Hi, the sign makers and cabinet shops we sell to want a flat-table CNC router for full 5 x 10 ft sheets (1524 x 3048 mm), with a gantry, vacuum hold-down and automatic change between eight tools. Most still cut on panel saws and hand-fed machines. The cutter has to run right round the sheet's edge with a 12 mm bit. Blocks up to 150 mm thick must pass under the gantry, and small jobs shouldn't need the whole table sealed. Plan on 60 machines a year, and keep our build cost under about 32,000 dollars.

Figures to hold: 300 kg on the table, and 650 N sideways or 700 N along the spindle at the cutter. Tools weigh up to 2 kg with their ISO 30 holders, which customers already own. Rapids should be at least 25 m/min. The machine gets a bay 5 m long and 2.6 m wide, moving parts included. The table must be no higher than 950 mm, so that two people can slide a sheet on. Total mass stays under 1,600 kg for a rented forklift. Supply is 220 V three-phase, 60 Hz, 9 kW at most without the vacuum blower. The blower stands apart, pulls about 0.4 bar and takes a 110 mm pipe. Shop air is 6 bar, and the dust duct comes from overhead with a 100 mm hose. Customers also clamp with ordinary M8 T-slot nuts (10 mm slot).

It will live in wood, plastic and some aluminium dust. A fitter must be able to swap a failed axis drive without lifting the gantry off. A tool must never be let go while the spindle turns. We're an ordinary machine builder: foundries, moulders, gear cutters, grinders, sheet-metal and joinery shops, sawing, welding, turning, milling on small and very long beds, coating, and catalogue dealers are all within reach.

# The design

**What the cutter and the sheet demand**

The cutter's centre must cover 1536 x 3060 mm, plus a place to fetch tools. The worst side load is 650 N with the carriage at one end of the gantry and the tool fully down, 331 mm below the beam's centre. The moving gantry weighs about 340 kg with its head (estimate), so it also governs stopping and the sag of the bed.

**Layout, sized at the limits**

| Choice | Taken | Rejected, and why |
|---|---|---|
| What moves | Gantry over a fixed table | A moving table needs 2 x 3048 = 6.1 m; the bay is 5 m |
| Long drive | Rack and pinion | A 40 mm screw (36 root, 3.4 m between bearings, one end fixed) whirls near 590 rpm; at 20 lead that is 12 m/min |
| Drives on the gantry | One each side | With one side driven, a cut at the far end leaves 650 x 1.65 m = 1.08 kN m of yaw to blocks only 224 mm apart |
| Beam | Closed box 200 x 250 x 8 | An open channel of that size and wall would twist by about 0.2 mm at the tool; the box gives 0.005 mm |
| Legs | Three a side, 1690 mm apart | Two a side double the span and give eight times the sag |
| Tools | Fixed row at the table's end | A carousel needs its own motor, or rides on the head as moving mass |
| Vacuum zones | Six hand valves | Powered valves add cost and wiring for something set once per job |

The side beam is 150 high, 100 wide and 6 thick (I = 8.52 x 10⁶ mm⁴). With the carriage at one end, about 2.0 kN stands on one side. Taken as pinned at the legs, the beam sags 2000 x 1690³ / (48 EI) = 0.11 mm. Without the middle leg it would be 0.90 mm.

**Keeping rail and rack in step over 3.58 m**

A welded frame is not straight enough for a rack. Each side therefore carries steel pads, milled after welding. One 29.5 mm rib per pad serves both parts: the rail stands on its upper edge and the rack lies against its lower edge. The rib's width sets the mesh, so it stays even along the bed. The rack's teeth point down, so dust falls out.

**One drive, used three times**

Both gantry sides and the carriage use the same unit: a 750 W servo, a 10:1 planetary reducer and a 24-tooth, module 2 pinion. One design in 180 copies a year serves the cost aim.

- Push per drive: 2.4 N m x 10 x 0.9 / 0.024 m = 900 N.
- Gantry, cutting at the end of the carriage's travel: the nearer drive carries 650 x (879 + 775) / 1758 = 612 N.
- Carriage: 650 N against 900 N.
- Speed: 508 mm/s, or 30 m/min, at about 2,000 motor rpm of 3,000.

The unit bolts on from outside through a 112 x 104 window in a 19.5 mm plate. A jack screw sets the backlash to 0.1 mm and four M8 bolts hold it. It comes out again with the gantry standing.

Stopping from 508 mm/s takes 0.508² x 340 / (2 x 1800) = 24 mm, plus 5 mm in 10 ms of delay and a little for the rotors. Each of the gantry's switches therefore trips 35 mm before the buffer, and the servos' peak, three times the rated force, stays in reserve. Stop buttons alone don't protect people in the gantry's path: it needs sensing bumpers. That need is missed: their depth, their places on the uprights and the head, and their room in the bay are to be worked out. Light beams would have to stand about 0.85 m off, and the bay leaves 0.15 m a side.

**The head**

The slide hangs on a 25 x 5 ball screw, driven 1:1 by a belt. Thrust is 2.4 x 0.9 x 2π / 0.005 = 2,700 N, against 700 N of cutting and about 320 N of weight. Such a screw runs back under load, so its servo has a spring brake. If the belt snaps, or that servo is taken out, the slide drops; a second spring brake must hold the screw itself. The motor's encoder can't tell that the belt has gone, so a sensor on the screw must close that brake. Both needs are missed: room for the brake and the sensor is to be worked out.

The spindle is a bought 6 kW unit. With four 750 W servos that makes 9 kW of rated motor power before losses, so the inverter is set to draw 4.5 kW at most. If the servos pass on only 70% of what they draw, and the controls take 0.1 kW, the sum is 3.0 / 0.7 + 4.5 + 0.1 = 8.9 kW. A 12 mm cutter at 650 N needs 3.9 N m; the spindle is rated at 4.8. If 80% of the 4.5 kW reaches the cutter, 3.9 N m lasts to about 8,800 rpm and 24,000 rpm leaves only 1.4 N m, so the heaviest cuts need lower speed. Both percentages are guesses.

Two air cylinders, 158 N each at 6 bar, lift the dust brush 80 mm for a tool change. The release valve is fed only through a standstill monitor, so one wrong signal can't free a turning tool.

**Holding the sheet**

Six grooved deck panels lie between seven T-slots. At 0.4 bar and a friction of 0.3, holding 650 N takes 650 / (0.3 x 40,000) = 0.054 m², about 235 mm square, before losses through the spoilboard. A slipping piece gets thrown, so allow twice that area, about 330 mm square; friction and losses are guesses, so this size is to be pull-tested on the spoilboard. Smaller pieces need clamps. No metal lies within 3 mm of the deck's top, so it can be skimmed. The spoilboard's screws are nylon and sunk 9 mm.

**Pieces, and what each process asks**

| Pieces | Material | Process | Effect on shape |
|---|---|---|---|
| Beams, legs, ties | S235 tube | sawn, welded | square ends; vents in tubes welded shut |
| Rail, rack and deck pads | S235 flat bar | sawn; milled on the weldment | stock left for milling |
| Uprights | S235, 20 plate | laser; inner face ground after ribs are welded | 19.5 finished |
| Carriage, slide, shelf, head plate | 6061-T6 | milled | rounded inside corners; light moving mass |
| Deck panels | phenolic laminate | routed | 6 x 6 grooves |
| Slot liners | 6063-T6 | sawn extrusion | screws sunk below the nut |
| Pinions | 16MnCr5 | turned, hobbed, hardened | plain hub |
| Covers, trays | DC01 | laser, bent | open corners |
| Tool forks | acetal | milled | springy fingers, no moving parts |
| Pipes | PVC | sawn, cemented | stock diameters |

At 60 a year, castings and moulds would carry their tooling over too few machines; cut and welded stock needs only fixtures. Rails, racks, reducers, servos, screw, spindle, valves and cable chains are bought.

**Cables and hoses**

One chain lies along the far side, a second behind the beam. Eleven sockets in one tray differ in size or key, so no plug fits the wrong place. The near drive's cables pass through the beam.

**Assembly and service**

1. Weld the frame, mill all pads, paint and level.
2. Fit rails, racks, pipes, deck, spoilboard, panels and tool rack.
3. Bolt up the uprights and their drives, then lower the beam between them. Ground shims take up the width.
4. Build the carriage, screw and slide, then the spindle with its hood.
5. Fit the head's covers and the chains, lay the cables with the head's near cover off again, test the stop circuit and close the uprights.

The cross and Z blocks and the ball nut are oiled by one hand pump. The long rails have grease nipples in the open.

**Check against the brief**

| Target | Verdict |
|---|---|
| Cutter round the whole sheet | Met: the axes reach, with 7 mm to spare across and 20 mm or more lengthwise. At the rack end the dust skirt reaches 66.5 mm behind the cutter's axis, while the parked holders' tapers begin 77 mm behind it and the tool length probe beside them 71 mm, so it clears them by 10 and 4 mm. With the deck 15 mm nearer the rack, the skirt would strike the tools by 5 mm and the probe by 11 mm |
| Small jobs without sealing the whole table | Met: six zones, a valve each |
| Full sheet supported | Met with two loose boards that come with the machine. The spoilboard is 2,440 long and alone would leave the last zone bare, and 52 mm at the other end. For a 10 ft sheet, an 18 mm filler board, 556 mm long, goes over the last zone, and that valve is opened; a strip as thick fills the 52 mm. Both are MDF, and six nylon screws with T-slot nuts come with them, to hold them to the slots under them |
| 150 mm blocks | Met: 189 mm over the spoilboard |
| 300 kg; 650 and 700 N | Table's strength met: all 3,000 N at the middle of one cross member gives 3000 x 1510 / 4 / 32,700 = 35 N/mm², against 235 for S235. Drives met; stiffness of the whole machine to be tested |
| Eight tools, ISO 30, 2 kg | Eight places met; the forks' grip, about 45 N, to be tested |
| 25 m/min | Met on both long axes, at 30; the short Z axis does 10, which misses the figure if it holds there too. The buyer is to be asked; a 10 mm lead would give 25 at 2,500 rpm, with half the thrust |
| Bay 5 x 2.6 m | Met: 4.23 x 2.30 m over the vacuum pipe, moving head and stop buttons, the overhead dust hose aside, and before any room for bumpers |
| Table under 950 mm | Met: 835, or 853 with the spoilboard |
| Under 1,600 kg | Met at 1,422, or 1,435 with the filler and strip; to be weighed |
| 220 V, 9 kW | Voltage met; power not shown: the sum gives 8.9 kW, but on guessed losses, with the inverter set to draw 4.5 kW at most, which slows heavy cuts. Without that limit the motors' ratings add up to 9 kW before losses; the draw from the supply is to be tested, and the inverter's limit lowered if it passes 9 kW |
| Air, blower pipe, dust hose | Met: a 10 bar regulator for the 6 bar supply, a 110 mm main and a 100 mm spigot |
| M8 T-slot nuts | Met on the bare table, with 10 mm slots; the spoilboard covers four of the seven slots, the filler two more and the strip the last, and they must come off to use them |
| Drive swap in place | Met for the three rack drives, without lifting the gantry; missed for the Z servo, as the second brake must be there to hold the slide |
| No release while turning | Met by the circuit against a wrong signal, to be tested; not shown for a release valve that sticks open. The clamp sensors must then bar the spindle's start, and that interlock is to be worked out |
| Dust | Wipers, seals, and teeth that point down on the long racks; life to be tested. The junction board stands bare in a cover open underneath, and needs a lacquer or a closed box against aluminium dust, which isn't in the model yet |
| 32,000 dollars | Not costed; the common drive, hand valves and welded stock serve it, but bought parts and shop hours must be priced before release |

Trade-offs I accept: nylon screws hold less than steel, but a cutter may meet them. Laser-cut edges on trays and covers still need breaking by hand.

The cables' grip where they leave the far upright's cover is unproven; since some carry 220 V, the tie combs at the chains' ends, which hold them there, must be pull-tested.

The model that follows has no sensing bumpers, no second brake or sensor on the ball screw, and no lacquer or closed box for the junction board. These, the clamp sensors' interlock, the pricing, the buyer's answer on the Z axis's speed and the combs' pull test hold up its release. It also leaves out the loose filler board and strip, with their screws and nuts; they must be packed with each machine.

design.py (build123d, millimetres) builds the pieces and their assembly, and ends with product, the parts list, where each made piece names the folder of its shop programs. Part 1 of 5:

FILE: design.py
"""X runs along the bed (the controller's Y), y across it (its X), z up."""

import math
from collections import defaultdict
from contextlib import contextmanager
from functools import cache

from build123d import *


X, Y, Z = Vector(1, 0, 0), Vector(0, 1, 0), Vector(0, 0, 1)
LOW = (Align.CENTER, Align.CENTER, Align.MIN)
HIGH = (Align.CENTER, Align.CENTER, Align.MAX)
SIDES = (-1, 1)


def row(count, pitch, middle=0):
    return [middle + (k - (count - 1) / 2) * pitch for k in range(count)]


def grid(across, along):
    return [(a, b) for a in across for b in along]


def ring(count, diameter, start=45):
    turns = [math.radians(start + k * 360 / count) for k in range(count)]
    return [(diameter / 2 * math.cos(t), diameter / 2 * math.sin(t)) for t in turns]


# Screws: coarse pitch, clearance hole, counterbore; head diameter, head height and key
PITCH = {4: 0.7, 5: 0.8, 6: 1, 8: 1.25, 10: 1.5, 12: 1.75, 20: 2.5}
CLEAR = {4: 4.5, 5: 5.5, 6: 6.6, 8: 9, 10: 11, 12: 13.5}
CBORE = {5: 10, 6: 11, 8: 14}
CAP_HEAD = {4: (7, 4, 3), 5: (8.5, 5, 4), 6: (10, 6, 5), 8: (13, 8, 6), 10: (16, 10, 8), 12: (18, 12, 10)}
BUTTON_HEAD = {4: (7.6, 2.2, 2.5), 5: (9.5, 2.75, 3)}
SUNK_HEAD = {5: (11.2, 3), 6: (13.44, 4), 8: (17.92, 5)}  # ISO 10642: head diameter and key
LEAD_IN, DRILL_POINT = 0.5, 0.3  # the second in diameters
PIN_D, PIN_L, PIN_SEAT, REAM_STOCK = 6, 20, 12, 0.15  # ISO 2338 locating pins, in reamed holes; the depth of a blind one
PIN_SLOT = (8, PIN_D + 0.04)  # for the second pin of spindle, head plate, shelf and tool arm; the width is held to 0.02 each way
PIN_POSITION = 0.02  # the zone for the holes of the foot block's and nut housing's pins, which both take thrust
SKIN, TRAY_T, BRACKET_T = 1.5, 2, 5  # sheet for covers, trays and brackets

# Frame. Tubes are width, height, wall
HALF_L, HALF_W, FRAME_TOP = 1790, 855, 805
TUBE_CORNER = 1.5  # outside radius, in walls
SIDE_BEAM, LEG, TIE = (100, 150, 6), (120, 100, 5), (50, 100, 5)
CAP_T, CAP_EAR = 15, (60, 38)
SIDE_BEAM_L = 2 * (HALF_L - CAP_T)
SIDE_Y = HALF_W - SIDE_BEAM[0] / 2
INNER_W = 2 * (HALF_W - SIDE_BEAM[0])
LEG_PITCH, LEG_LIFT, LEG_PLATE_T = 1690, 80, 20
LEG_L = FRAME_TOP - SIDE_BEAM[1] - LEG_LIFT - LEG_PLATE_T
LOWER_TIE_Z, UPPER_TIE_Z = 225, 585
TIE_L, TIE_Y = LEG_PITCH - LEG[0], HALF_W - TIE[0] / 2
END_CHANNEL, END_CHANNEL_Z = (150, 25, 4), 575
GUSSET, GUSSET_T = 60, 6
FOOT_D, FOOT_H, FOOT_STEM = 100, 22, 125
VENT = 6  # lets the air out of a tube that is welded shut
PANEL_GAP, PANEL_SUNK, PANEL_FLANGE = 5, 8, 20
PANEL_Z = (LOWER_TIE_Z + UPPER_TIE_Z) / 2
PANEL_L, PANEL_H = TIE_L - 2 * PANEL_GAP, UPPER_TIE_Z - LOWER_TIE_Z - TIE[1] - 2 * PANEL_GAP
TAB, TAB_HOLES = (40, 6, 200), row(2, 160)  # behind each end of a panel
PANEL_HOLES = grid(row(2, TIE_L - TAB[0]), TAB_HOLES)

# Profile rails, sizes 25 and 20: rail, its screws, block, and the block's screws
GUIDE = {
    25: dict(w=23, h=22, screw=6, hole=7, sink=(11, 9), top=40, gap=5.5, block=(84, 48), body=58, holes=(35, 35), deep=8),
    20: dict(w=20, h=17.5, screw=5, hole=6, sink=(9.5, 8.5), top=30, gap=4.6, block=(77.5, 44), body=50.5, holes=(36, 32), deep=6),
}
NIPPLE = (6, 10)  # a block's oil inlet or grease nipple
# Pads are milled on the weldment, each rail's and rack's seat with a shoulder to lie against
RAIL_PITCH, RACK_PITCH, PAD_T, PAD_SHOULDER, PAD_STOCK, GRIND_STOCK = 60, 120, 12, 4, 4, 0.5
BED_PAD_L, BED_PAD_W, BED_PAD_Z, BED_PAD_X = 1780, 70, 763, row(2, 1800)
PAD_RAIL_HOLES, PAD_RACK_HOLES = row(30, RAIL_PITCH), row(15, RACK_PITCH)
BED_RAIL_L, BED_RAIL_Z = 2 * HALF_L, 785
BED_RAIL_HOLES, BED_RACK_HOLES = ([middle + x for middle in BED_PAD_X for x in holes] for holes in (PAD_RAIL_HOLES, PAD_RACK_HOLES))

# Rack drive, the same on both sides of the gantry and on the carriage
# Its x runs along the rack, y toward the rack, z from the carrying plate's inner face to the motor
MODULE, TEETH, PRESSURE_ANGLE, BACKLASH, REDUCTION = 2, 24, 20, 0.1, 10
PINION_R, TOOTH_PITCH = MODULE * TEETH / 2, math.pi * MODULE
RACK_W, RACK_HOLE_Y = 24, 14  # 24 x 24 rack; its holes from the pitch line
BED_RACK_TEETH, BEAM_RACK_TEETH, BEAM_RACK_HOLES = 560, 268, row(14, RACK_PITCH)
RACK_SEAT = GUIDE[25]["top"]
PINION_Z = 698
PINION_W, PINION_L, PINION_HUB, PINION_END = 24, 36, 34, -41
OUTPUT_D, OUTPUT_L, KEY_W, KEYWAY_TO = 20, 40, 6, 12.8  # DIN 6885 key 6 x 6
SHAFT_WASHER, HUB_FILLET, KEYWAY_FILLET = (28, 6), 0.8, 0.5
REDUCER_L, REDUCER_PILOT, REDUCER_HOLES = 90, 60, ring(4, 70)  # size 80 planetary reducer
SERVO, SERVO_PILOT, SERVO_SHAFT, SERVO_FLANGE_T, SERVO_HOLES = 80, 70, (19, 35), 8, ring(4, 90)  # 80 mm servo flange
SERVO_L, BRAKE_SERVO_L, SERVO_PLUGS, PLUG_REACH = 112, 150, (42, 15), 58  # plugs from the motor's tail, and from its axis
HOST_T, DRIVE_WINDOW = 20 - GRIND_STOCK, (112, 104)  # the uprights are 20 plate, ground on the inner face
DRIVE_PLATE, DRIVE_BOSS, DRIVE_ROOM, DRIVE_BORE, PILOT_DEPTH = (170, 92, 12), (100, 14), 82, 40, 4  # the boss's length, and its reach past the inner face
DRIVE_BOLTS, DRIVE_HOLE = grid(row(2, 140), row(2, 56)), 11  # 1.5 each way to set the mesh
PINION_GUARD, PINION_GUARD_TOP, PINION_ROOM, PINION_GUARD_HOLES, PINION_GUARD_GRIP = (100, 56, 30), 19, 58, grid(row(2, 84), [9]), 12
LUG, LUG_Y, LUG_HOLES, JACK_L = (40, 14, DRIVE_PLATE[2]), -60, row(2, 26), 30

# Each axis passes a switch sideways, and has its overtravel to stop in before it meets a buffer
# At rated force and with 10 ms of delay the gantry stops in 32, the carriage in 18 and the slide in 4
GANTRY_OVERTRAVEL, CARRIAGE_OVERTRAVEL, SLIDE_OVERTRAVEL = 35, 20, 6
BED_BUFFER, BEAM_BUFFER, SLIDE_BUFFER = (30, 30), (25, 25), (15, 10)  # the first two take an unbraked axis in 10 and 7, with its blocks still on their rails
SWITCH_D, SWITCH_L, SWITCH_GAP, SWITCH_HOLE, THIN_NUT = 12, 60, 2, 12.5, 4  # M12 x 1 barrel, 4 range on steel
BLOCK_X = (-210, 14)
GANTRY_BAR, GANTRY_BAR_X, GANTRY_BAR_HOLES = (242, 25, 100), sum(BLOCK_X) / 2, row(3, 72)
GANTRY_BAR_Z = BED_RAIL_Z + (GUIDE[25]["block"][1] + GANTRY_BAR[1]) / 2
BED_BUFFER_AT, BED_SWITCH_AT, DOG = (HALF_W - CAP_EAR[0] / 2, 824), (-115, 600), (60, 20, 25)
CARRIAGE_BAR, CARRIAGE_BAR_HOLES = (174, 40, 40), grid(row(2, 60), row(2, 24))
SWITCH_PLATE, SWITCH_POST_X, SWITCH_POSTS, SLIDE_DOG_Z, SLIDE_DOG = (66, 32), 10, row(2, 18), 1329, (13, 5.3)  # the slide's dog is the head of an M8 bolt

# Table: six vacuum zones between seven T-slots
TABLE_L, TABLE_W, TABLE_START, DECK_T, ZONES = 3048, 1524, -1760, 25, 6  # it ends where the dust skirt still clears the tool rack
DECK_SEAT, DECK_GAP = FRAME_TOP + 5, 1  # the deck lies on the milled pads alone, with a gap to each liner
DECK_TOP = DECK_SEAT + DECK_T
LINER_W, LINER_H, LINER_FLOOR, LINER_LIP, SLOT_W, SLOT_ROOM = 30, 22, 7, 6, 10, 17  # slot for DIN 508 nuts, M8 x 10
LINER_SINK = 11.5
ZONE_PITCH = (TABLE_L - LINER_W) / ZONES
ZONE_W = ZONE_PITCH - LINER_W - 2 * DECK_GAP
LINER_X = row(ZONES + 1, ZONE_PITCH, TABLE_START + TABLE_L / 2)
ZONE_X = row(ZONES, ZONE_PITCH, TABLE_START + TABLE_L / 2)
CROSS_X = [*LINER_X, 1730]  # the last one carries the tool rack
DECK_PAD, DECK_SCREW_X, DECK_SCREW_Y, LINER_HOLES = (100, 10), 33, row(4, 460), row(6, 280)
DECK_HOLES, DECK_SINK = grid(row(2, ZONE_PITCH - 2 * DECK_SCREW_X), DECK_SCREW_Y), 14  # no metal lies within 3 of the top, so the deck can be skimmed
WIDE_WASHER, WIDE_BORE = (8.4, 24, 2), 25  # ISO 7093 M8
GROOVE, GROOVE_PITCH = 6, 50
GROOVE_X, GROOVE_Y = row(9, GROOVE_PITCH), row(30, GROOVE_PITCH)
PORT_D, PORT_WELL, PORT_SOCKET = 44, (6, 1), 15  # the well is six squares by one; eighteen grooves drain into it
GASKET_H = 8.5  # the cord lies in the outermost grooves, and the board squeezes it by 29%
BOARD, BOARD_SEAM = (1220, TABLE_W, 18), ZONE_X[2]
BOARD_SINK, BOARD_BORE, BOARD_SKIM = 18.5, 24, 9  # nylon screws, sunk under the half of the board that is skimmed away in use
BOARD_HOLES = grid([x - BOARD_SEAM - BOARD[0] / 2 for x in LINER_X[3:5]], row(2, 1320))

# Vacuum pipes, metric PVC pressure pipe
MAIN, BRANCH, CEMENT_GAP, WELD_NUT_H = (110, 4), (50, 3), 0.2, 6.5
MAIN_SOCKET, BRANCH_SOCKET, ELBOW_R, TEE_RUN, TEE_RISE, TEE_PITCH = 61, 31, 70, 34, 64, 200
MAIN_Y, MAIN_Z, MAIN_END, MANIFOLD_X = -650, 68, 2200, -1400
MAIN_L, NIPPLE_L = MAIN_END - MANIFOLD_X - ELBOW_R, TEE_PITCH - 2 * TEE_RUN
TEE_Y = [MAIN_Y + ELBOW_R + NIPPLE_L + TEE_RUN + k * TEE_PITCH for k in range(ZONES)]
VALVE_Z, VALVE_L, BRANCH_BEND, BRANCH_RISE, BRANCH_WALL = 360, 140, 125, 165, 3.5
RISER_L, BRANCH_Z = VALVE_Z - VALVE_L / 2 + BRANCH_SOCKET - MAIN_Z - TEE_RISE, VALVE_Z + VALVE_L / 2 - BRANCH_SOCKET
STRAP_HOLES, STRAPPED, HANGER_H = row(2, 80), (TEE_Y[0], TEE_Y[-1]), LOWER_TIE_Z - TIE[1] / 2 - WELD_NUT_H - MAIN_Z
VALVE_OF_ZONE = (2, 3, 1, 4, 0, 5)  # the nearest zone takes a middle valve, so that no hoses cross
BRANCH_RUNS = [Vector(x - MANIFOLD_X, -TEE_Y[valve]) for x, valve in zip(ZONE_X, VALVE_OF_ZONE)]

# Tool rack
TOOL_X, TOOL_Y, PROBE_Y, ARM_Z = 1385, row(8, 180), -745, 906
TAPER_D, TAPER_L, TAPER = 31.75, 47.8, 7 / 24  # ISO 7388-1, size 30
HOLDER_D, HOLDER_L, FLANGE_DOWN = 50, 60, (3.2, 19.1)
GRIP_D, GRIP_W, GRIP_DOWN, GRIP_SLOPE = 44.3, 3.75, 11.1, math.tan(math.radians(30))  # its 60 degree groove: root, width there, and middle
CUTTER_D, FLUTE_L, TOOL_L = 12, 28, 95
FORK_T, FORK_W, FORK_NOSE, FORK_TAIL, FORK_SEAT, RIB_TIP = 8, 68, 22, 95, 44.5, 3.8
FORK_BARB, BARB_R, FORK_FLARE, FINGER_ROOT, FINGER_SLOT, TONGUE_R = 2, 6, 25, 45, 7, 4.5
FORK_HOLES = grid([80], row(2, 30))
ARM, ARM_START = (310, 50, 15), 50
TOOL_BAR, TOOL_BAR_X = (60, 20, 1540), CROSS_X[-1] - DECK_SCREW_X
ARM_HOLES, ARM_PINS = row(2, 30), [(side * 22, side * 15) for side in SIDES]
RACK_GAUGE_Z = ARM_Z + ARM[2] + FORK_T / 2 + GRIP_DOWN
TOOL_IN_USE = 2  # the third fork is empty: its tool is in the spindle
POST_D, POST_L = 32, ARM_Z - TOOL_BAR[1] - DECK_SEAT

# Gantry; x from its middle, z from the floor
GANTRY_X = 1270
UPRIGHT_Y = HALF_W + PAD_T + GUIDE[25]["top"]
UPRIGHT_W, UPRIGHT_BOTTOM, UPRIGHT_TOP = 290, 560, 1295
UPRIGHT_H, UPRIGHT_MID = UPRIGHT_TOP - UPRIGHT_BOTTOM, (UPRIGHT_TOP + UPRIGHT_BOTTOM) / 2
TOE_X, TOE_TIP, TOE_ROOT = -258, (745, 830), (700, 895)
COVER_DEPTH, STOP_BUTTON_Z, BUTTON_HOLE, BUTTON_STROKE = 193, 1200, 22.5, 4
RIB, RIB_HOLES = (10, 50, 660), row(3, 290)
BEAM, BEAM_PLATE_T, CLEARANCE = (200, 250, 8), 15 - GRIND_STOCK, 207
SHIM_T, BLOCK_WASHER = 2, (6.4, 17, 3)  # shims are ground to suit the width over the long rails
BEAM_Z, BEAM_L = DECK_TOP + CLEARANCE + BEAM[1] / 2, 2 * (UPRIGHT_Y - SHIM_T - BEAM_PLATE_T)
BEAM_BOLTS, BEAM_DOWELS, DOWEL_D, DOWEL_L, CABLE_HOLE = grid(row(2, 140), row(4, 62)), grid([0], row(2, 186)), 10, 35, 60
DIAPHRAGM_T, DIAPHRAGM_Y, DIAPHRAGM_HOLE, DIAPHRAGM_PLAY = 6, 700, 120, 2
BEAM_RAIL_L, BEAM_RAIL_Z, BEAM_RAIL_HOLES, BEAM_PAD_W = 1810, row(2, 180, BEAM_Z), row(30, RAIL_PITCH), 40
RACK_PAD, BEAM_PINION_X = (30, 10, 1690), -8
BEAM_RACK_X = BEAM_PINION_X - PINION_R - RACK_HOLE_Y  # the line of its screws
RACK_PAD_X = BEAM_RACK_X - 7
BEAM_BUFFER_AT, CARRIAGE_STOP = (-127, BEAM_Z), UPRIGHT_Y - BEAM_BUFFER[1] - CARRIAGE_BAR[0] / 2
BEAM_SWITCH_Y, BEAM_SWITCH_REACH = CARRIAGE_STOP - CARRIAGE_OVERTRAVEL + CARRIAGE_BAR[0] / 2, PAD_T + GUIDE[25]["top"] - CARRIAGE_BAR[2] - SWITCH_GAP
CABLE_SLOT, CABLE_SLOT_AT = (30, 74), (116, 1140)
PCB, PCB_Z, PCB_HOLES, PCB_HOLE_D, PCB_LIFT = (110, 80, 1.6), 940, grid(row(2, 98), row(2, 68)), 4.3, 10
EARTH_AT, LUG_T, LUG_REACH = grid([-85], (860, 885)), 1, 22  # the gantry's earth studs
HEADERS = {"trunk": (-20, -30), "trunk signals": (18, -30), "far stop": (-32, 30), "near stop": (-14, 30), "near limit": (2, 30), "far limit": (17, 30),
    "valve": (31, 30), "spindle": (-34, 16), "head": (-6, 16), "near home": (17, 16), "far home": (32, 16)}

# Head; x from the ball screw's axis, y from the head's middle, z from the floor
CARRIAGE_Y, CARRIAGE_W, CARRIAGE_BOTTOM, CARRIAGE_TOP = -370, 200, 1045, 1555
CARRIAGE_BACK, CHANNEL_X, SEAT_X, SHOULDER_H, CHANNEL_W = 46, 26, 4, 2, 96
SCREW_X = GANTRY_X - BEAM[0] / 2 - PAD_T - GUIDE[25]["top"] - CARRIAGE_BACK
BLOCK_Y, BLOCK_GRIP = row(2, CARRIAGE_W - GUIDE[25]["block"][0]), 13
BLOCK_HOLES = [(y + a, z + b) for y, z in grid(BLOCK_Y, BEAM_RAIL_Z) for a, b in grid(*(row(2, p) for p in GUIDE[25]["holes"]))]
SLIDE_RAIL_Y, SLIDE_RAIL_L, SLIDE_RAIL_Z = row(2, 144), 500, 1297
SLIDE_RAIL_HOLES = row(8, RAIL_PITCH, -10)
HEAD_PINION_X = GANTRY_X + BEAM_PINION_X - SCREW_X
SHELF_Z = BEAM_Z + BEAM[1] / 2 + RACK_PAD[1] + RACK_SEAT
SHELF_BOLTS = (-91, -30, 30, 91)
CARRIAGE_BOLTS = [*grid(SHELF_BOLTS, [SHELF_Z + HOST_T / 2]), *((y, BEAM_Z + z) for y, z in CARRIAGE_BAR_HOLES)]
SHELF_PINS, LEDGE_PINS = row(2, 28), grid(BLOCK_Y, [BEAM_RAIL_Z[1] + (GUIDE[25]["block"][1] + PIN_D) / 2])  # the second pair lies on the upper blocks
HEAD_T, HEAD_END, HEAD_BOLTS, HEAD_PINS = 20, 143, grid([28], (-86, -60, 60, 86)), grid([36], row(2, 60))
HEAD_TOP = CARRIAGE_TOP + HEAD_T
HOSE_X, HOSE_D, HOSE_OUTSIDE, HOSE_HOLE, HOSE_RING = -232, 100, 108, 116, 70
HEAD_WAIST, SPINDLE_WINDOW = -150, (112, 112)
TOP_BUFFER_AT = grid([-36], row(2, 140))
FOOT_BLOCK, FOOT_BOLTS, FOOT_PINS, FOOT_BUFFER_Y = (46, 92, 40), grid(row(2, 54), (10, 30)), grid(row(2, 26), [20]), row(2, 76)
COVER_FRONT, COVER_BACK, COVER_BOTTOM, COVER_R = 18, 273, 1330, 85
COVER_SCREWS, SHELF_COVER_X, SHELF_COVER_Y, SHELF_END = grid([33], (1390, 1500)), 228, row(2, 140), COVER_BACK - SKIN
GAUGE_AT, GAUGE_D, GROMMET_D = (128, 1515), 40, 40
OILER_X, OILER_Z, OILER_HOLES, TANK, TANK_AT = 28, 1255, row(2, 110), (68, 90), (-16, 46)
OIL_BLOCK, OIL_BLOCK_HOLES, OIL_OUTLETS, OIL_FITTING, OIL_BLOCK_AT = (16, 80, 14), row(2, 68), row(5, 12), 11, (18, 1130)
AIR_BLOCK, AIR_X, AIR_BLOCK_HOLES = (70, 124, 24), 92, row(2, 114)
STATION, STATION_Y, STATION_HOLES = (64, 24, 30), row(4, 26), row(2, 54)
STATIONS = ("Seal regulator", "Pressure switch", "Hood valve", "Release valve")
SENSOR_BOX, SENSOR_BOX_AT, SENSOR_BOX_HOLES, SENSOR_PORTS = (110, 30, 18), (195, 1425), row(2, 96), row(6, 15)

# Ball screw 25 x 5, its bearings and its belt
BALL_SCREW_D, BALL_SCREW_LEAD, JOURNAL_D, PULLEY_SEAT_D = 25, 5, 15, 12
THRUST_BEARING, FOOT_BEARING = (15, 35, 11), (15, 32, 9)  # 7202 and 6002, both sealed; the seats are H7
BEARING_PROUD, FOOT_FLOAT, JOURNAL_GRIP = 0.3, 1.5, 0.012  # the cap clamps the upper pair; the foot bearing is free to slide
HOUSING_D, HOUSING_FLANGE, HOUSING_FLOOR, HOUSING_HOLE, HOUSING_BOLTS, BEARING_CAP_T = 46, (68, 6), 6, 29, ring(4, 57), 6
HOUSING_L, HOUSING_PLAY = HOUSING_FLOOR + 2 * THRUST_BEARING[2] - BEARING_PROUD, 0.02
THRUST_Z = HEAD_TOP + HOUSING_FLANGE[1] + BEARING_PROUD - 2 * THRUST_BEARING[2]
BALL_NUT_D, BALL_NUT_L, BALL_NUT_FLANGE = 40, 41, (62, 48, 10)  # DIN 69051 flanged nut
BALL_NUT_HOLES, OIL_PORT_ANGLE = [*ring(4, 51), *ring(2, 51, 90)], 247.5
NUT_HOUSING, NUT_HOUSING_BOLTS, NUT_HOUSING_PINS = (50, 90, 42), grid(row(2, 72), row(2, 22)), grid(row(2, 72), [0])
SCREW_KEY, SCREW_KEY_X = (16, 4), 3.5  # DIN 6885 A 4 x 4 x 16, fitted after the bearings
BELT_L, BELT_PITCH, BELT_W, PULLEY_TEETH, PULLEY_D, PULLEY_H = 320, 5, 15, 24, 37.06, 22  # HTD 5M
MOTOR_X, PULLEY_Z = (BELT_L - BELT_PITCH * PULLEY_TEETH) / 2, HEAD_TOP + 16
MOTOR_PLATE, MOTOR_PLATE_BOLTS, MOTOR_FORK, PLUG_NOTCH = (96, 136, 8), grid(row(2, 64), row(2, 112)), 86, 32
GUARD, GUARD_X, GUARD_POSTS, GUARD_LIFT = (196, 150, 46), 57, grid([0], row(2, 100)), 45

# Slide, spindle and dust hood
SLIDE_UP, SLIDE_DOWN = 105, 160  # the lower switch trips 5 under the rack's height, and 1 before this cutter would meet the bare deck
SLIDE_BACK, SLIDE_T, SLIDE_W, SLIDE_BOTTOM = SEAT_X - GUIDE[20]["top"], 20, 190, 1190
SLIDE_TOP = CARRIAGE_TOP - SLIDE_BUFFER[1] - SLIDE_UP
SLIDE_BLOCK_Z, SLIDE_SINK = (1260, 1398), 5.3
SLIDE_PINS, PIN_PROUD = grid([SLIDE_RAIL_Y[1] - (GUIDE[20]["block"][1] + PIN_D) / 2], (1241, 1417)), 4  # they lie against the far blocks
SLIDE_MIDDLE = SLIDE_BACK - SLIDE_T / 2
SLIDE_EARTH_AT, HOOD_EARTH_AT = grid([88], (1350, 1220)), (-20, 60)  # earth studs; the hood's also drains the dust's static
SLIDE_SWITCH_Z = [SLIDE_DOG_Z + end * (SLIDE_DOG[0] / 2 + travel - SLIDE_OVERTRAVEL) for end, travel in zip(SIDES, (SLIDE_DOWN, SLIDE_UP))]
SLIDE_HOLES = [(y + b, z + a) for y, z in grid(SLIDE_RAIL_Y, SLIDE_BLOCK_Z) for a, b in grid(*(row(2, p) for p in GUIDE[20]["holes"]))]
NUT_HOUSING_Z = CARRIAGE_BOTTOM + FOOT_BLOCK[2] + SLIDE_BUFFER[1] + SLIDE_DOWN
SPINDLE_W, SPINDLE_H, NOSE_D, NOSE_L, GAUGE_Z = 102, 280, 90, 100, 1085
SPINDLE_X, SPINDLE_Z = SLIDE_BACK - SLIDE_T - SPINDLE_W / 2, GAUGE_Z + NOSE_L
SPINDLE_FOOT, SPINDLE_FOOT_Z = (14, 160, 240), 1310
SPINDLE_BOLTS, SPINDLE_PINS = grid(row(2, 140), row(3, 100, SPINDLE_FOOT_Z)), grid([0], row(2, 180, SPINDLE_FOOT_Z))
HOOD_T, HOOD_W, HOOD_BACK, HOOD_CORNER, HOOD_BOLTS = 15, 136, 65, 20, grid(row(2, 80), row(2, 80))
SPIGOT, SPIGOT_SEAT, HOOD_PORT_X = (HOSE_D, 2, 60), 10, HOSE_X - SPINDLE_X
# Two cylinders draw the brush up into the skirt for a tool change, till its tips stand over the gauge plane
SKIRT_H, SKIRT_LAP, SKIRT_SEAM, SKIRT_SCREW_X, SKIRT_SCREW_Z = 98, 11, 1, (-110, 20), 6  # from the hood plate's underside
HOOD_LIFT, CYLINDER_AT, CYLINDER_NUT = 80, grid([-70], row(2, 98)), (27, 6)
CYLINDER_D, CYLINDER_L, CYLINDER_NOSE, CYLINDER_CAP, PISTON, ROD_D, ROD_OUT = 27, 148, (22, 20), 20, (20, 14), 8, 24  # ISO 6432, bore 20
RING_T, RING_GAP, RING_W, RING_EAR = 5, 1.5, 15.5, 7
RING_Z = SPINDLE_Z + CYLINDER_NUT[1] - ROD_OUT - HOOD_LIFT - RING_T
BRUSH_L, BRUSH_BACK, BRUSH_LEAN = 74, 10, (4, 35)  # the bristles lean in all round, and further at the front
BRUSH_HOLES = grid((-120, 10), row(2, HOOD_W - 2 * RING_GAP - BRUSH_BACK))

GANTRY_RANGE = [end * (HALF_L - CAP_T - BED_BUFFER[1] - GANTRY_BAR[0] / 2) - GANTRY_X - GANTRY_BAR_X for end in SIDES]
CARRIAGE_RANGE = [side * CARRIAGE_STOP - CARRIAGE_Y for side in SIDES]
DOG_X = [GANTRY_X + BED_SWITCH_AT[0] + travel + end * (DOG[0] / 2 - GANTRY_OVERTRAVEL) for end, travel in zip(SIDES, GANTRY_RANGE)]

# Cable chains (width, height, bend radius, straight length), their trays and the sockets
BED_CHAIN, BEAM_CHAIN = (90, 40, 150, 1700), (66, 35, 100, 820)
LINK_PITCH, LINK_T, CHAIN_END, CHAIN_LIFT, CHAIN_HOLES = 50, 3, 20, 7, row(2, 30)
BED_TRAY, BED_TRAY_X, BED_TRAY_Z = (1900, 114, 80, 40), -750, 180  # length, width, back, lip
BED_CHAIN_Y, BED_CHAIN_HEAD = HALF_W + BED_TRAY[1] / 2, GANTRY_X - 40
BED_CHAIN_FOOT, BED_CHAIN_Z = BED_CHAIN_HEAD + sum(GANTRY_RANGE) / 2, BED_TRAY_Z + TRAY_T + BED_CHAIN[1] / 2 + BED_CHAIN[2]
TIE_HOLES, TRAY_SCREW_UP = row(5, 350), 65
TIE_HOLE_X = [side * LEG_PITCH / 2 + x for side in SIDES for x in TIE_HOLES]
BED_BRACKET, BED_BRACKET_HOLES = (70, 64, 80), grid(row(2, 40), [60])
BED_BRACKET_Z = BED_CHAIN_Z + BED_CHAIN[2] + BED_CHAIN[1] / 2 + CHAIN_LIFT
BED_BRACKET_Y = BED_CHAIN_Y - 12  # the middle of the chain's two screws
BEAM_TRAY, BEAM_TRAY_HOLES, BEAM_CHAIN_HEAD = (1700, 80, 75, 35), row(5, 380), 40
BEAM_CHAIN_X, BEAM_CHAIN_Z = GANTRY_X + (BEAM[0] + BEAM_TRAY[1]) / 2, SHELF_Z - BRACKET_T - CHAIN_LIFT - BEAM_CHAIN[1] / 2 - BEAM_CHAIN[2]
BEAM_TRAY_Z = BEAM_CHAIN_Z - BEAM_CHAIN[2] - BEAM_CHAIN[1] / 2 - TRAY_T
BEAM_BRACKET, BEAM_BRACKET_X, BEAM_BRACKET_HOLES = (130, 80), 308, grid([256], row(2, 50))
SOCKET_TRAY, SOCKET_TRAY_X = (560, BED_TRAY[1], BED_TRAY[2], 55), 730
SOCKET_UP, SOCKET_NUT, CODES = 30, {16: 19, 20: 24, 25: 30, 32: 36}, (60, 110, 160, 210, 260)  # nuts by thread; the angles of the coding keys
SOCKETS = {  # place, thread and code: no two take the same plug
    **{f"Power socket {k + 1}": (x, 20, CODES[k]) for k, x in enumerate(row(4, 40, -195))},
    **{f"Signal socket {k + 1}": (x, 16, CODES[k]) for k, x in enumerate(row(4, 34, -45))},
    "Spindle socket": (58, 32, CODES[0]),
    "Trunk socket": (118, 25, CODES[0]),
    "Probe socket": (165, 16, CODES[4]),
}
EARTH_BOSS = (25, 18)
TRAY_EARTH_AT, TRAY_EARTH_UP = (235, 70), 20  # the socket tray's earth stud, and the height of its mate on the frame
REGULATOR_X, REGULATOR_HOLES = 250, row(2, 36)


def at(x, y, z, up=Z, ahead=None):
    """A place whose z points along up, and whose x points along ahead."""
    return Location(Plane((x, y, z), x_dir=ahead or (Y if abs(up.X) > 0.5 else X), z_dir=up))


def drill(points, d, depth=None, up=Z):
    """Holes from points on a face that looks along up; through, if no depth is given."""
    with Locations(*(at(*Vector(p), up) for p in points)):
        Hole(d / 2, depth)


def tap(points, size, depth, up=Z):
    """Blind tapped holes, drilled three pitches deeper."""
    drill(points, size, depth, up)
    drill(points, round(size - PITCH[size] + 0.001, 1), depth + 3 * PITCH[size], up)


def counterbore(points, size, depth, up=Z, d=None):
    drill(points, CLEAR[size], up=up)
    drill(points, d or CBORE[size], depth, up)


def ream(points, depth=None, up=Z):
    """Holes for locating pins, with a lead-in; a blind one is drilled a little deeper."""
    with Locations(*(at(*Vector(p), up) for p in points)):
        CounterSinkHole(PIN_D / 2, PIN_D / 2 + LEAD_IN, depth, 90)
    if depth:
        drill(points, PIN_D - REAM_STOCK, depth + 1, up)


def pin_slot(point, first, up, depth=PIN_SEAT):
    """A slot for a pair's second pin, with a lead-in. It points at the first pin, so it clocks the piece and leaves their spacing free."""
    mouth = Plane(point, x_dir=Vector(first) - Vector(point), z_dir=-up)
    for wider, deep, taper in ((0, depth, 0), (2 * LEAD_IN, LEAD_IN, 45)):
        with BuildSketch(mouth) as outline:
            SlotOverall(*(size + wider for size in PIN_SLOT))
        extrude(outline.sketch, deep, taper=taper, mode=Mode.SUBTRACT)


def sink(points, size, d, room):
    """Countersunk holes from points at their cones' rims. Each lies in the point of a wider drill, which makes room for the head to pass."""
    with Locations(*points):
        CounterSinkHole(CLEAR[size] / 2, d / 2, counter_sink_angle=90)
        with Locations((0, 0, (room - d) * DRILL_POINT)):
            CounterSinkHole(CLEAR[size] / 2, room / 2, counter_sink_angle=118)
            Cylinder(room / 2, DECK_T, align=LOW, mode=Mode.SUBTRACT)


def on(points, z):
    return [(x, y, z) for x, y in points]


def tube_section(w, h, wall):
    with BuildSketch() as section:
        RectangleRounded(w, h, TUBE_CORNER * wall)
        RectangleRounded(w - 2 * wall, h - 2 * wall, (TUBE_CORNER - 1) * wall, mode=Mode.SUBTRACT)
    return section.sketch


def folded(points, t, radius=None):
    """The section of a bent sheet along its middle line; the inside radius is one thickness unless given."""
    with BuildSketch() as section:
        with BuildLine():
            FilletPolyline(*points, radius=(radius or t) + t / 2)
        trace(line_width=t)
    return section.sketch


def turned(points):
    """The half section of a round piece, from (diameter, height) points."""
    with BuildSketch(Plane.XZ) as section:
        with BuildLine():
            Polyline(*((d / 2, z) for d, z in points), close=True)
        make_face()
    return section.sketch


def pan(length, width, depth, sides):
    """A sheet pan lying on its face, with a flange folded up on each of the sides (degrees from +x); open corners."""
    bend = 2 * SKIN
    with BuildPart() as part:
        with BuildSketch():
            Rectangle(length, width)
            for side in sides:
                with PolarLocations((length, width)[side % 180 > 0] / 2, 1, side):
                    Rectangle(2 * bend, length + width, mode=Mode.SUBTRACT)
        extrude(amount=SKIN)
        flat = part.part.bounding_box()
        for side in sides:
            across = side % 180 > 0
            reach = (length, width)[across] / 2 - SKIN / 2
            middle = (flat.center().X, 0, 0) if across else (0, flat.center().Y, 0)
            plane = Plane(middle, x_dir=X.rotate(Axis.Z, side), z_dir=-Y.rotate(Axis.Z, side))
            flange = folded([(reach - 2 * bend, SKIN / 2), (reach, SKIN / 2), (reach, depth)], SKIN)
            extrude(plane * flange, (flat.size.X if across else flat.size.Y) / 2, both=True)
    return part.part


def tray(length, width, back, lip):
    """A channel along x: its back stands on y = 0, its floor lies on z = 0."""
    m = TRAY_T / 2
    with BuildPart() as part:
        extrude(Plane.YZ * folded([(m, back), (m, m), (width - m, m), (width - m, lip)], TRAY_T), length / 2, both=True)
    return part.part


def pipe(d, wall, length):
    with BuildPart() as part:
        with BuildSketch():
            Circle(d / 2)
            Circle(d / 2 - wall, mode=Mode.SUBTRACT)
        extrude(amount=length)
    return part.part


# ---- Frame

def make_side_beam():
    with BuildPart() as part:
        extrude(Plane.YZ * tube_section(*SIDE_BEAM), SIDE_BEAM_L / 2, both=True)
        drill([(x, 0, -SIDE_BEAM[1] / 2) for x in row(2, LEG_PITCH)], VENT, 2 * SIDE_BEAM[2], -Z)
    return part.part


def make_beam_cap():
    """Closes a side beam. Its ear carries the gantry's buffer, inboard of the rail and 52 from the upright; its origin is the beam's outer top corner."""
    (width, height, _), (ear, rise) = SIDE_BEAM, CAP_EAR
    with BuildPart() as part:
        with BuildSketch() as outline:
            Polygon((0, rise), (-ear, rise), (-ear, 0), (-width, 0), (-width, -height), (0, -height), align=None)
            fillet(outline.vertices(), 5)
        extrude(amount=CAP_T / 2, both=True)
        drill([(BED_BUFFER_AT[0] - HALF_W, BED_BUFFER_AT[1] - FRAME_TOP)], 8)
    return part.part


def make_leg():
    with BuildPart() as part:
        extrude(tube_section(*LEG), LEG_L)
    return part.part


def make_leg_plate():
    with BuildPart() as part:
        with BuildSketch():
            RectangleRounded(*LEG[:2], TUBE_CORNER * LEG[2])
        extrude(amount=LEG_PLATE_T)
        Hole(20 / 2)
    return part.part


def tie(length):
    with BuildPart() as part:
        extrude(Plane.YZ * tube_section(*TIE), length / 2, both=True)
        drill([(0, 0, -TIE[1] / 2)], VENT, 2 * TIE[2], -Z)
    return part.part


def make_side_tie():
    return tie(TIE_L)


def make_tray_tie():
    """The lower tie of the far side, tapped for the trays"""
    with BuildPart() as part:
        add(tie(TIE_L))
        drill([(x, TIE[0] / 2, BED_TRAY_Z + TRAY_SCREW_UP - LOWER_TIE_Z) for x in TIE_HOLES], 5, 2 * TIE[2], Y)
        drill([(TIE_HOLES[3], TIE[0] / 2, BED_TRAY_Z + TRAY_EARTH_UP - LOWER_TIE_Z)], 5, 2 * TIE[2], Y)
    return part.part


def make_cross_tie():
    """The hole underneath takes the stud of a pipe hanger, over its weld nut"""
    with BuildPart() as part:
        add(tie(INNER_W))
        drill([(MAIN_Y, 0, -TIE[1] / 2)], CLEAR[8], 2 * TIE[2], -Z)
    return part.part


def make_valve_bar():
    """Carries the risers of the zone valves"""
    with BuildPart() as part:
        add(tie(2 * (HALF_W - TIE[0])))
        drill([(y + s, TIE[0] / 2, 0) for y in STRAPPED for s in STRAP_HOLES], 5, 2 * TIE[2], Y)
    return part.part


def make_cross_member():
    return tie(INNER_W)


def make_end_channel():
    w, h, wall = END_CHANNEL
    with BuildPart() as part:
        with BuildSketch(Plane.YZ):
            Rectangle(w, h, align=LOW[1:])
            with Locations((0, wall)):
                Rectangle(w - 2 * wall, h, align=LOW[1:], mode=Mode.SUBTRACT)
        extrude(amount=HALF_W, both=True)
    return part.part


def make_gusset():
    with BuildPart() as part:
        with BuildSketch():
            Polygon((0, 0), (GUSSET, 0), (GUSSET, GUSSET_T), (GUSSET_T, GUSSET), (0, GUSSET), align=None)
        extrude(amount=GUSSET_T / 2, both=True)
    return part.part


def flat_bar(length, width, thickness):
    with BuildPart() as part:
        with BuildSketch():
            Rectangle(length, width)
        extrude(amount=thickness)
    return part.part


def make_panel_tab():
    with BuildPart() as part:
        add(flat_bar(TAB[2], TAB[0], TAB[1]))
        drill(grid(TAB_HOLES, [0]), 5)
    return part.part


def make_deck_pad():
    with BuildPart() as part:
        add(flat_bar(INNER_W, *DECK_PAD))
        drill(grid(DECK_SCREW_Y, row(2, 2 * DECK_SCREW_X)), 8)
        drill(grid(LINER_HOLES, [0]), 5)
    return part.part


def shouldered(length, width, thickness, shoulder):
    """A pad with a rib between the two y of shoulder."""
    with BuildPart() as part:
        add(flat_bar(length, width, thickness))
        block(-length / 2, length / 2, *shoulder, thickness, thickness + PAD_SHOULDER)
    return part.part


BED_SHOULDER = (PINION_Z + PINION_R - MODULE + RACK_W - BED_PAD_Z, BED_RAIL_Z - GUIDE[25]["w"] / 2 - BED_PAD_Z)
BEAM_SHOULDER = (GUIDE[25]["w"] / 2, BEAM_PAD_W / 2)
RACK_SHOULDER = (RACK_PAD_X - BEAM_PINION_X + PINION_R - MODULE + RACK_W, RACK_PAD[0] / 2)


def make_bed_pad():
    """The seat of a long rail and its rack. The rail stands on the rib and the rack lies up against it, so the rib's width keeps the mesh even."""
    with BuildPart() as part:
        add(shouldered(BED_PAD_L, BED_PAD_W, PAD_T, BED_SHOULDER))
        drill(on(grid(PAD_RAIL_HOLES, [BED_RAIL_Z - BED_PAD_Z]), PAD_T), 6)
        drill(on(grid(PAD_RACK_HOLES, [PINION_Z + PINION_R + RACK_HOLE_Y - BED_PAD_Z]), PAD_T), 6)
    return part.part


def make_switch_dog():
    """The gantry's switch passes over its face."""
    return flat_bar(*DOG)


def make_side_panel():
    with BuildPart() as part:
        add(pan(PANEL_L, PANEL_H, PANEL_FLANGE, (90, 270)))
        drill(PANEL_HOLES, CLEAR[5])
    return part.part


# ---- Table

def groove_grid():
    """The floor of the grooves: one field, with square islands left in it but for the well."""
    with BuildSketch() as field:
        RectangleRounded(2 * GROOVE_X[-1] + GROOVE, 2 * GROOVE_Y[-1] + GROOVE, GROOVE / 2)
    island = Wire.make_rect(GROOVE_PITCH - GROOVE, GROOVE_PITCH - GROOVE)
    islands = grid(row(len(GROOVE_X) - 1, GROOVE_PITCH), row(len(GROOVE_Y) - 1, GROOVE_PITCH))
    well = grid(*(row(count, GROOVE_PITCH) for count in PORT_WELL))
    return Face(field.wire(), [Pos(*p) * island for p in islands if p not in well])


def make_deck_panel():
    """One vacuum zone: a grid of grooves that drains to a port in the middle."""
    with BuildPart() as part:
        add(flat_bar(ZONE_W, TABLE_W, DECK_T))
        extrude(Plane.XY.offset(DECK_T) * groove_grid(), -GROOVE, mode=Mode.SUBTRACT)
        Hole(PORT_D / 2)
        drill([(0, 0, 0)], BRANCH[0] + CEMENT_GAP, PORT_SOCKET, -Z)
        counterbore(on(DECK_HOLES, DECK_T), 8, DECK_SINK, d=WIDE_BORE)
    return part.part


def liner_section():
    with BuildSketch() as section:
        RectangleRounded(LINER_W, LINER_H, 0.5, align=LOW[1:])
        with Locations((0, LINER_FLOOR)):
            RectangleRounded(SLOT_ROOM, LINER_H - LINER_FLOOR - LINER_LIP, 0.5, align=LOW[1:], mode=Mode.SUBTRACT)
            Rectangle(SLOT_W, LINER_H, align=LOW[1:], mode=Mode.SUBTRACT)
    return section.sketch


def make_slot_liner():
    """Its screws are sunk under the floor, so that a nut slides over them."""
    with BuildPart() as part:
        extrude(Plane.YZ * liner_section(), TABLE_W / 2, both=True)
        sink(on(grid(LINER_HOLES, [0]), LINER_FLOOR), 5, LINER_SINK, LINER_SINK)
    return part.part


def make_spoilboard():
    with BuildPart() as part:
        add(flat_bar(*BOARD))
        sink(on(BOARD_HOLES, BOARD[2] - BOARD_SKIM), 8, BOARD_SINK, BOARD_BORE)
    return part.part


def make_vacuum_main():
    return pipe(*MAIN, MAIN_L)


def make_nipple():
    return pipe(*MAIN, NIPPLE_L)


def make_riser():
    return pipe(*BRANCH, RISER_L)


# ---- Tool rack

def make_tool_post():
    c, bore = 1, CLEAR[8]
    with BuildPart() as part:
        revolve(turned([(bore, 0), (POST_D - 2 * c, 0), (POST_D, c), (POST_D, POST_L - c), (POST_D - 2 * c, POST_L), (bore, POST_L)]))
    return part.part


def make_tool_bar():
    with BuildPart() as part:
        add(flat_bar(TOOL_BAR[2], *TOOL_BAR[:2]))
        drill(grid(DECK_SCREW_Y, [0]), CLEAR[8])
        drill(grid([PROBE_Y, *TOOL_Y], ARM_HOLES), 6)
        ream([(arm + y, -x, TOOL_BAR[1]) for arm in (PROBE_Y, *TOOL_Y) for x, y in ARM_PINS])
    return part.part


def make_tool_arm():
    """Reaches from the bar to a fork, so that the spindle gets there; its origin lies under the tool."""
    first, second = ((TOOL_BAR_X - TOOL_X + x, y, 0) for x, y in ARM_PINS)
    with BuildPart() as part:
        with BuildSketch():
            with Locations((ARM_START + ARM[0] / 2, 0)):
                Rectangle(*ARM[:2])
        extrude(amount=ARM[2])
        drill(FORK_HOLES, 5)
        drill([(TOOL_BAR_X - TOOL_X + x, 0) for x in ARM_HOLES], CLEAR[6])
        ream([first], up=-Z)
        pin_slot(second, first, -Z)
    return part.part


def fork_throat():
    """The line of the fork's rib: flare, round barb, seat, the slot that frees each finger, and the tongue that the holder stops on."""
    seat, slot = FORK_SEAT / 2, FORK_SEAT / 2 - FINGER_SLOT
    barb_y, tongue_y = GRIP_D / 2 - FORK_BARB + BARB_R, slot - TONGUE_R
    barb = Vector(-math.sqrt((seat + BARB_R) ** 2 - barb_y ** 2), barb_y)
    tongue = Vector(math.sqrt((seat + TONGUE_R) ** 2 - tongue_y ** 2), tongue_y)
    way = X.rotate(Axis.Z, -FORK_FLARE)
    crest = barb - way.rotate(Axis.Z, 90) * BARB_R
    mouth = crest - way * FORK_NOSE
    with BuildSketch() as throat:
        with BuildLine():
            Polyline((mouth.X, 0), mouth, crest)
            RadiusArc(crest, barb.normalized() * seat, -BARB_R)
            RadiusArc(barb.normalized() * seat, (0, seat), seat)
            Line((0, seat), (FINGER_ROOT, seat))
            TangentArc((FINGER_ROOT, seat), (FINGER_ROOT, slot), tangent=X)
            Line((FINGER_ROOT, slot), (tongue.X, slot))
            TangentArc((tongue.X, slot), tongue.normalized() * seat, tangent=-X)
            RadiusArc(tongue.normalized() * seat, (seat, 0), seat)
            mirror(about=Plane.XZ)
        make_face()
    return throat.sketch


def fork_outline():
    shoulder = FINGER_ROOT + 12
    half = [(-FORK_NOSE, FORK_W / 2), (shoulder, FORK_W / 2), (shoulder + 12, ARM[1] / 2), (FORK_TAIL, ARM[1] / 2)]
    with BuildSketch() as outline:
        Polygon(*((x, -y) for x, y in half), *reversed(half), align=None)
        fillet(outline.vertices(), 4)
        add(fork_throat(), mode=Mode.SUBTRACT)
    return outline.sketch


def make_tool_fork():
    """Its 60 degree rib runs in the groove of an ISO 30 holder. Two long fingers spread under about 45 N, and their barbs draw the holder home."""
    drop = (FORK_T - RIB_TIP) / 2
    with BuildPart() as part:
        extrude(fork_outline(), FORK_T)
        for end in (0, -1):
            face = part.faces().filter_by(Plane.XY).sort_by(Axis.Z)[end]
            rib = [edge for edge in face.edges() if -FORK_NOSE + 0.1 < (edge @ 0.5).X < ARM_START and abs((edge @ 0.5).Y) < FORK_W / 2 - 5]
            chamfer(rib, drop / GRIP_SLOPE, drop, reference=face)
        drill(FORK_HOLES, CLEAR[5])
    return part.part


# ---- Rack drive

def make_drive_plate():
    """Is bolted on from outside and carries the reducer through a window, so that the whole drive comes out with the gantry standing."""
    (length, width, t), (boss, reach) = DRIVE_PLATE, DRIVE_BOSS
    with BuildPart() as part:
        with BuildSketch(Plane.XY.offset(HOST_T)):
            RectangleRounded(length, width, 8)
        extrude(amount=t)
        block(-boss / 2, boss / 2, -width / 2, width / 2, -reach, HOST_T)
        c = LEAD_IN
        revolve(turned([(0, -reach), (DRIVE_BORE, -reach), (DRIVE_BORE, -PILOT_DEPTH), (REDUCER_PILOT, -PILOT_DEPTH), (REDUCER_PILOT, 0),
            (DRIVE_ROOM, 0), (DRIVE_ROOM, HOST_T + t - c), (DRIVE_ROOM + 2 * c, HOST_T + t), (0, HOST_T + t)]), mode=Mode.SUBTRACT)
        counterbore(on(REDUCER_HOLES, -reach), 6, 6.5, -Z)
        tap(on(PINION_GUARD_HOLES, -reach), 5, 10, -Z)
        drill(DRIVE_BOLTS, DRIVE_HOLE)
    return part.part


def make_pinion_guard():
    """A horseshoe that keeps fingers and chips out of the mesh; it is open toward the rack."""
    with BuildPart() as part:
        with BuildSketch() as outline:
            with Locations((0, PINION_GUARD_TOP)):
                Rectangle(*PINION_GUARD[:2], align=HIGH[1:])
            fillet(outline.vertices().group_by(Axis.Y)[0], 30)
            with Locations((0, PINION_ROOM / 2)):
                SlotCenterToCenter(PINION_ROOM, PINION_ROOM, rotation=90, mode=Mode.SUBTRACT)
            fillet(outline.vertices().group_by(Axis.Y)[-1], 2)
        extrude(amount=-PINION_GUARD[2])
        counterbore(on(PINION_GUARD_HOLES, -PINION_GUARD[2]), 5, PINION_GUARD[2] - PINION_GUARD_GRIP, -Z)
    return part.part


def make_jack_lug():
    """Its screw pushes the drive toward the rack, to 0.1 of backlash, before the drive's bolts are tightened."""
    with BuildPart() as part:
        Box(*LUG, align=LOW)
        drill(grid(LUG_HOLES, [0]), CLEAR[5])
        drill([(0, LUG[1] / 2, LUG[2] / 2)], 6, up=Y)
    return part.part

def pinion_outline():
    """Involute teeth, one of them on +x, with round roots."""
    alpha = math.radians(PRESSURE_ANGLE)
    base, tip, root = PINION_R * math.cos(alpha), PINION_R + MODULE, PINION_R - 1.25 * MODULE
    involute = lambda a: math.tan(a) - a
    half = lambda r: math.degrees((TOOTH_PITCH - BACKLASH * 2) / 4 / PINION_R + involute(alpha) - involute(math.acos(base / r)))
    spot = lambda r, angle: (X * r).rotate(Axis.Z, angle)
    radii, step = [base + (tip - base) * k / 5 for k in range(6)], 360 / TEETH
    with BuildSketch() as outline:
        with BuildLine():
            for k in range(TEETH):
                for side in SIDES:
                    Spline(*(spot(r, k * step + side * half(r)) for r in radii))
                ThreePointArc(spot(tip, k * step - half(tip)), spot(tip, k * step), spot(tip, k * step + half(tip)))
                ThreePointArc(spot(base, k * step + half(base)), spot(root, (k + 0.5) * step), spot(base, (k + 1) * step - half(base)))
        make_face()
    return outline.sketch


def keyway_section():
    with BuildSketch() as section:
        Rectangle(KEYWAY_TO, KEY_W, align=(Align.MIN, Align.CENTER))
        fillet(section.vertices().group_by(Axis.X)[-1], KEYWAY_FILLET)
    return section.sketch


def make_pinion():
    with BuildPart() as part:
        extrude(pinion_outline(), PINION_W, dir=Z)
        c, bore = LEAD_IN, OUTPUT_D
        revolve(turned([(0, 0), (PINION_HUB, 0), (PINION_HUB, PINION_L - c), (PINION_HUB - 2 * c, PINION_L), (0, PINION_L)]))
        fillet(part.faces().filter_by(Plane.XY).sort_by(Axis.Z)[1].inner_wires().edges(), HUB_FILLET)
        revolve(turned([(0, 0), (bore, 0), (bore, PINION_L - c), (bore + 2 * c, PINION_L), (0, PINION_L)]), mode=Mode.SUBTRACT)
        extrude(keyway_section(), PINION_L, mode=Mode.SUBTRACT)
    return part.part


def make_shaft_washer():
    d, t = SHAFT_WASHER
    with BuildPart() as part:
        Cylinder(d / 2, t, align=LOW)
        with Locations((0, 0, t)):
            CounterSinkHole(CLEAR[6] / 2, SUNK_HEAD[6][0] / 2, counter_sink_angle=90)
    return part.part


def drive_seat(place):
    """Cuts what a rack drive needs into the plate that carries it; place is the drive's own."""
    with BuildSketch(Plane(place)) as cuts:
        RectangleRounded(*DRIVE_WINDOW, 6)
        with Locations(*DRIVE_BOLTS):
            Circle(8 / 2)
        with Locations(*grid(LUG_HOLES, [LUG_Y])):
            Circle(5 / 2)
    extrude(cuts.sketch, HOST_T, dir=Plane(place).z_dir, mode=Mode.SUBTRACT)


# ---- Gantry

def upright(side):
    """Its origin is on the pinion's axis, on the inner face; side is -1 for the near one."""
    w = UPRIGHT_W / 2
    here = lambda points, z=0: [(x, 0, z + h - PINION_Z) for x, h in points]
    with BuildPart() as part:
        with BuildSketch(Plane.XZ) as outline:
            corners = [(-w, UPRIGHT_BOTTOM), (w, UPRIGHT_BOTTOM), (w, UPRIGHT_TOP), (-w, UPRIGHT_TOP), (-w, TOE_ROOT[1]), (TOE_X, TOE_TIP[1]),
                (TOE_X, TOE_TIP[0]), (-w, TOE_ROOT[0])]
            Polygon(*((x, z - PINION_Z) for x, z in corners), align=None)
            fillet(outline.vertices().filter_by_position(Axis.Y, TOE_ROOT[0] - PINION_Z, TOE_ROOT[1] - PINION_Z), 12)
            with Locations((0, BEAM_Z - PINION_Z)):
                Circle(CABLE_HOLE / 2, mode=Mode.SUBTRACT)
            if side > 0:
                with Locations((CABLE_SLOT_AT[0], CABLE_SLOT_AT[1] - PINION_Z)):
                    SlotOverall(*CABLE_SLOT[::-1], rotation=90, mode=Mode.SUBTRACT)
        extrude(amount=HOST_T, dir=Y * side)
        drive_seat(at(0, 0, 0, Y * side, X * -side))
        for x in BLOCK_X:
            drill(here(grid(row(2, GUIDE[25]["holes"][0], x), row(2, GUIDE[25]["holes"][1])), BED_RAIL_Z), CLEAR[6], up=Y)
        drill(here(grid([GANTRY_BAR_X + x for x in GANTRY_BAR_HOLES], [GANTRY_BAR_Z])), CLEAR[10], up=Y)
        drill(here(BEAM_BOLTS, BEAM_Z), CLEAR[12], up=Y)
        drill(here(BEAM_DOWELS, BEAM_Z), DOWEL_D, up=Y)
        drill(here([BEAM_BUFFER_AT]), 6, up=Y)
        drill(here([BED_SWITCH_AT]), SWITCH_HOLE, up=Y)
        if side > 0:
            tap([(x, HOST_T, z) for x, _, z in here(PCB_HOLES, PCB_Z)], 4, 10, Y)
            drill(here(EARTH_AT), 5, up=Y)
            drill(here([(BED_CHAIN_HEAD - CHAIN_END - GANTRY_X + x, z) for x, z in BED_BRACKET_HOLES], BED_BRACKET_Z), 6, up=Y)
    return part.part


def make_near_upright():
    return upright(-1)


def make_far_upright():
    return upright(1)


def make_upright_rib():
    """Stiffens an upright, and takes its cover's screws."""
    with BuildPart() as part:
        add(flat_bar(RIB[2], RIB[1], RIB[0]))
        drill(grid(RIB_HOLES, [0]), 5)
    return part.part


def make_gantry_bar():
    """Lies on the two blocks, so that their screws needn't carry the gantry; it reaches in over the side beam, where its ends meet the buffers."""
    with BuildPart() as part:
        add(flat_bar(*GANTRY_BAR))
        tap(on(grid(GANTRY_BAR_HOLES, [0]), GANTRY_BAR[2]), 10, 18)
    return part.part


def make_upright_cover():
    """Open underneath, for the cables and the motor's air."""
    with BuildPart() as part:
        add(pan(UPRIGHT_W, UPRIGHT_H, COVER_DEPTH, (0, 90, 180)))
        drill([(0, STOP_BUTTON_Z - UPRIGHT_MID)], BUTTON_HOLE)
        drill([(0, y, COVER_DEPTH - RIB[1] / 2) for y in RIB_HOLES], CLEAR[5], up=X)
    return part.part


def make_beam():
    with BuildPart() as part:
        extrude(Plane.XZ * tube_section(*BEAM), BEAM_L / 2, both=True)
        drill([(BEAM[0] / 2, y, BEAM_TRAY_Z + TRAY_SCREW_UP - BEAM_Z) for y in BEAM_TRAY_HOLES], 5, 2 * BEAM[2], X)
        drill([(-BEAM[0] / 2, side * BEAM_SWITCH_Y, 0) for side in SIDES], SWITCH_D, 2 * BEAM[2], -X)
    return part.part


def make_beam_plate():
    with BuildPart() as part:
        with BuildSketch():
            RectangleRounded(*BEAM[:2], TUBE_CORNER * BEAM[2])
            Circle(CABLE_HOLE / 2, mode=Mode.SUBTRACT)
        extrude(amount=BEAM_PLATE_T)
        drill(BEAM_BOLTS, 12)
        drill(BEAM_DOWELS, DOWEL_D)
    return part.part


def make_beam_shim():
    with BuildPart() as part:
        with BuildSketch():
            RectangleRounded(*BEAM[:2], TUBE_CORNER * BEAM[2])
            Circle(CABLE_HOLE / 2, mode=Mode.SUBTRACT)
        extrude(amount=SHIM_T)
        drill(BEAM_BOLTS, CLEAR[12])
        drill(BEAM_DOWELS, CLEAR[DOWEL_D])
    return part.part


def make_diaphragm():
    """Goes loosely into the raw tube, and is welded all round."""
    with BuildPart() as part:
        with BuildSketch() as outline:
            Rectangle(*(size - 2 * BEAM[2] - DIAPHRAGM_PLAY for size in BEAM[:2]))
            chamfer(outline.vertices(), 10)
            Circle(DIAPHRAGM_HOLE / 2, mode=Mode.SUBTRACT)
        extrude(amount=DIAPHRAGM_T)
    return part.part


def make_beam_pad():
    """A cross rail stands on its shoulder."""
    with BuildPart() as part:
        add(shouldered(BEAM_L, BEAM_PAD_W, PAD_T, BEAM_SHOULDER))
        drill(on(grid(BEAM_RAIL_HOLES, [0]), PAD_T), 6)
    return part.part


def make_rack_pad():
    with BuildPart() as part:
        add(shouldered(RACK_PAD[2], *RACK_PAD[:2], RACK_SHOULDER))
        drill(on(grid(BEAM_RACK_HOLES, [RACK_PAD_X - BEAM_RACK_X]), RACK_PAD[1]), 6)
    return part.part
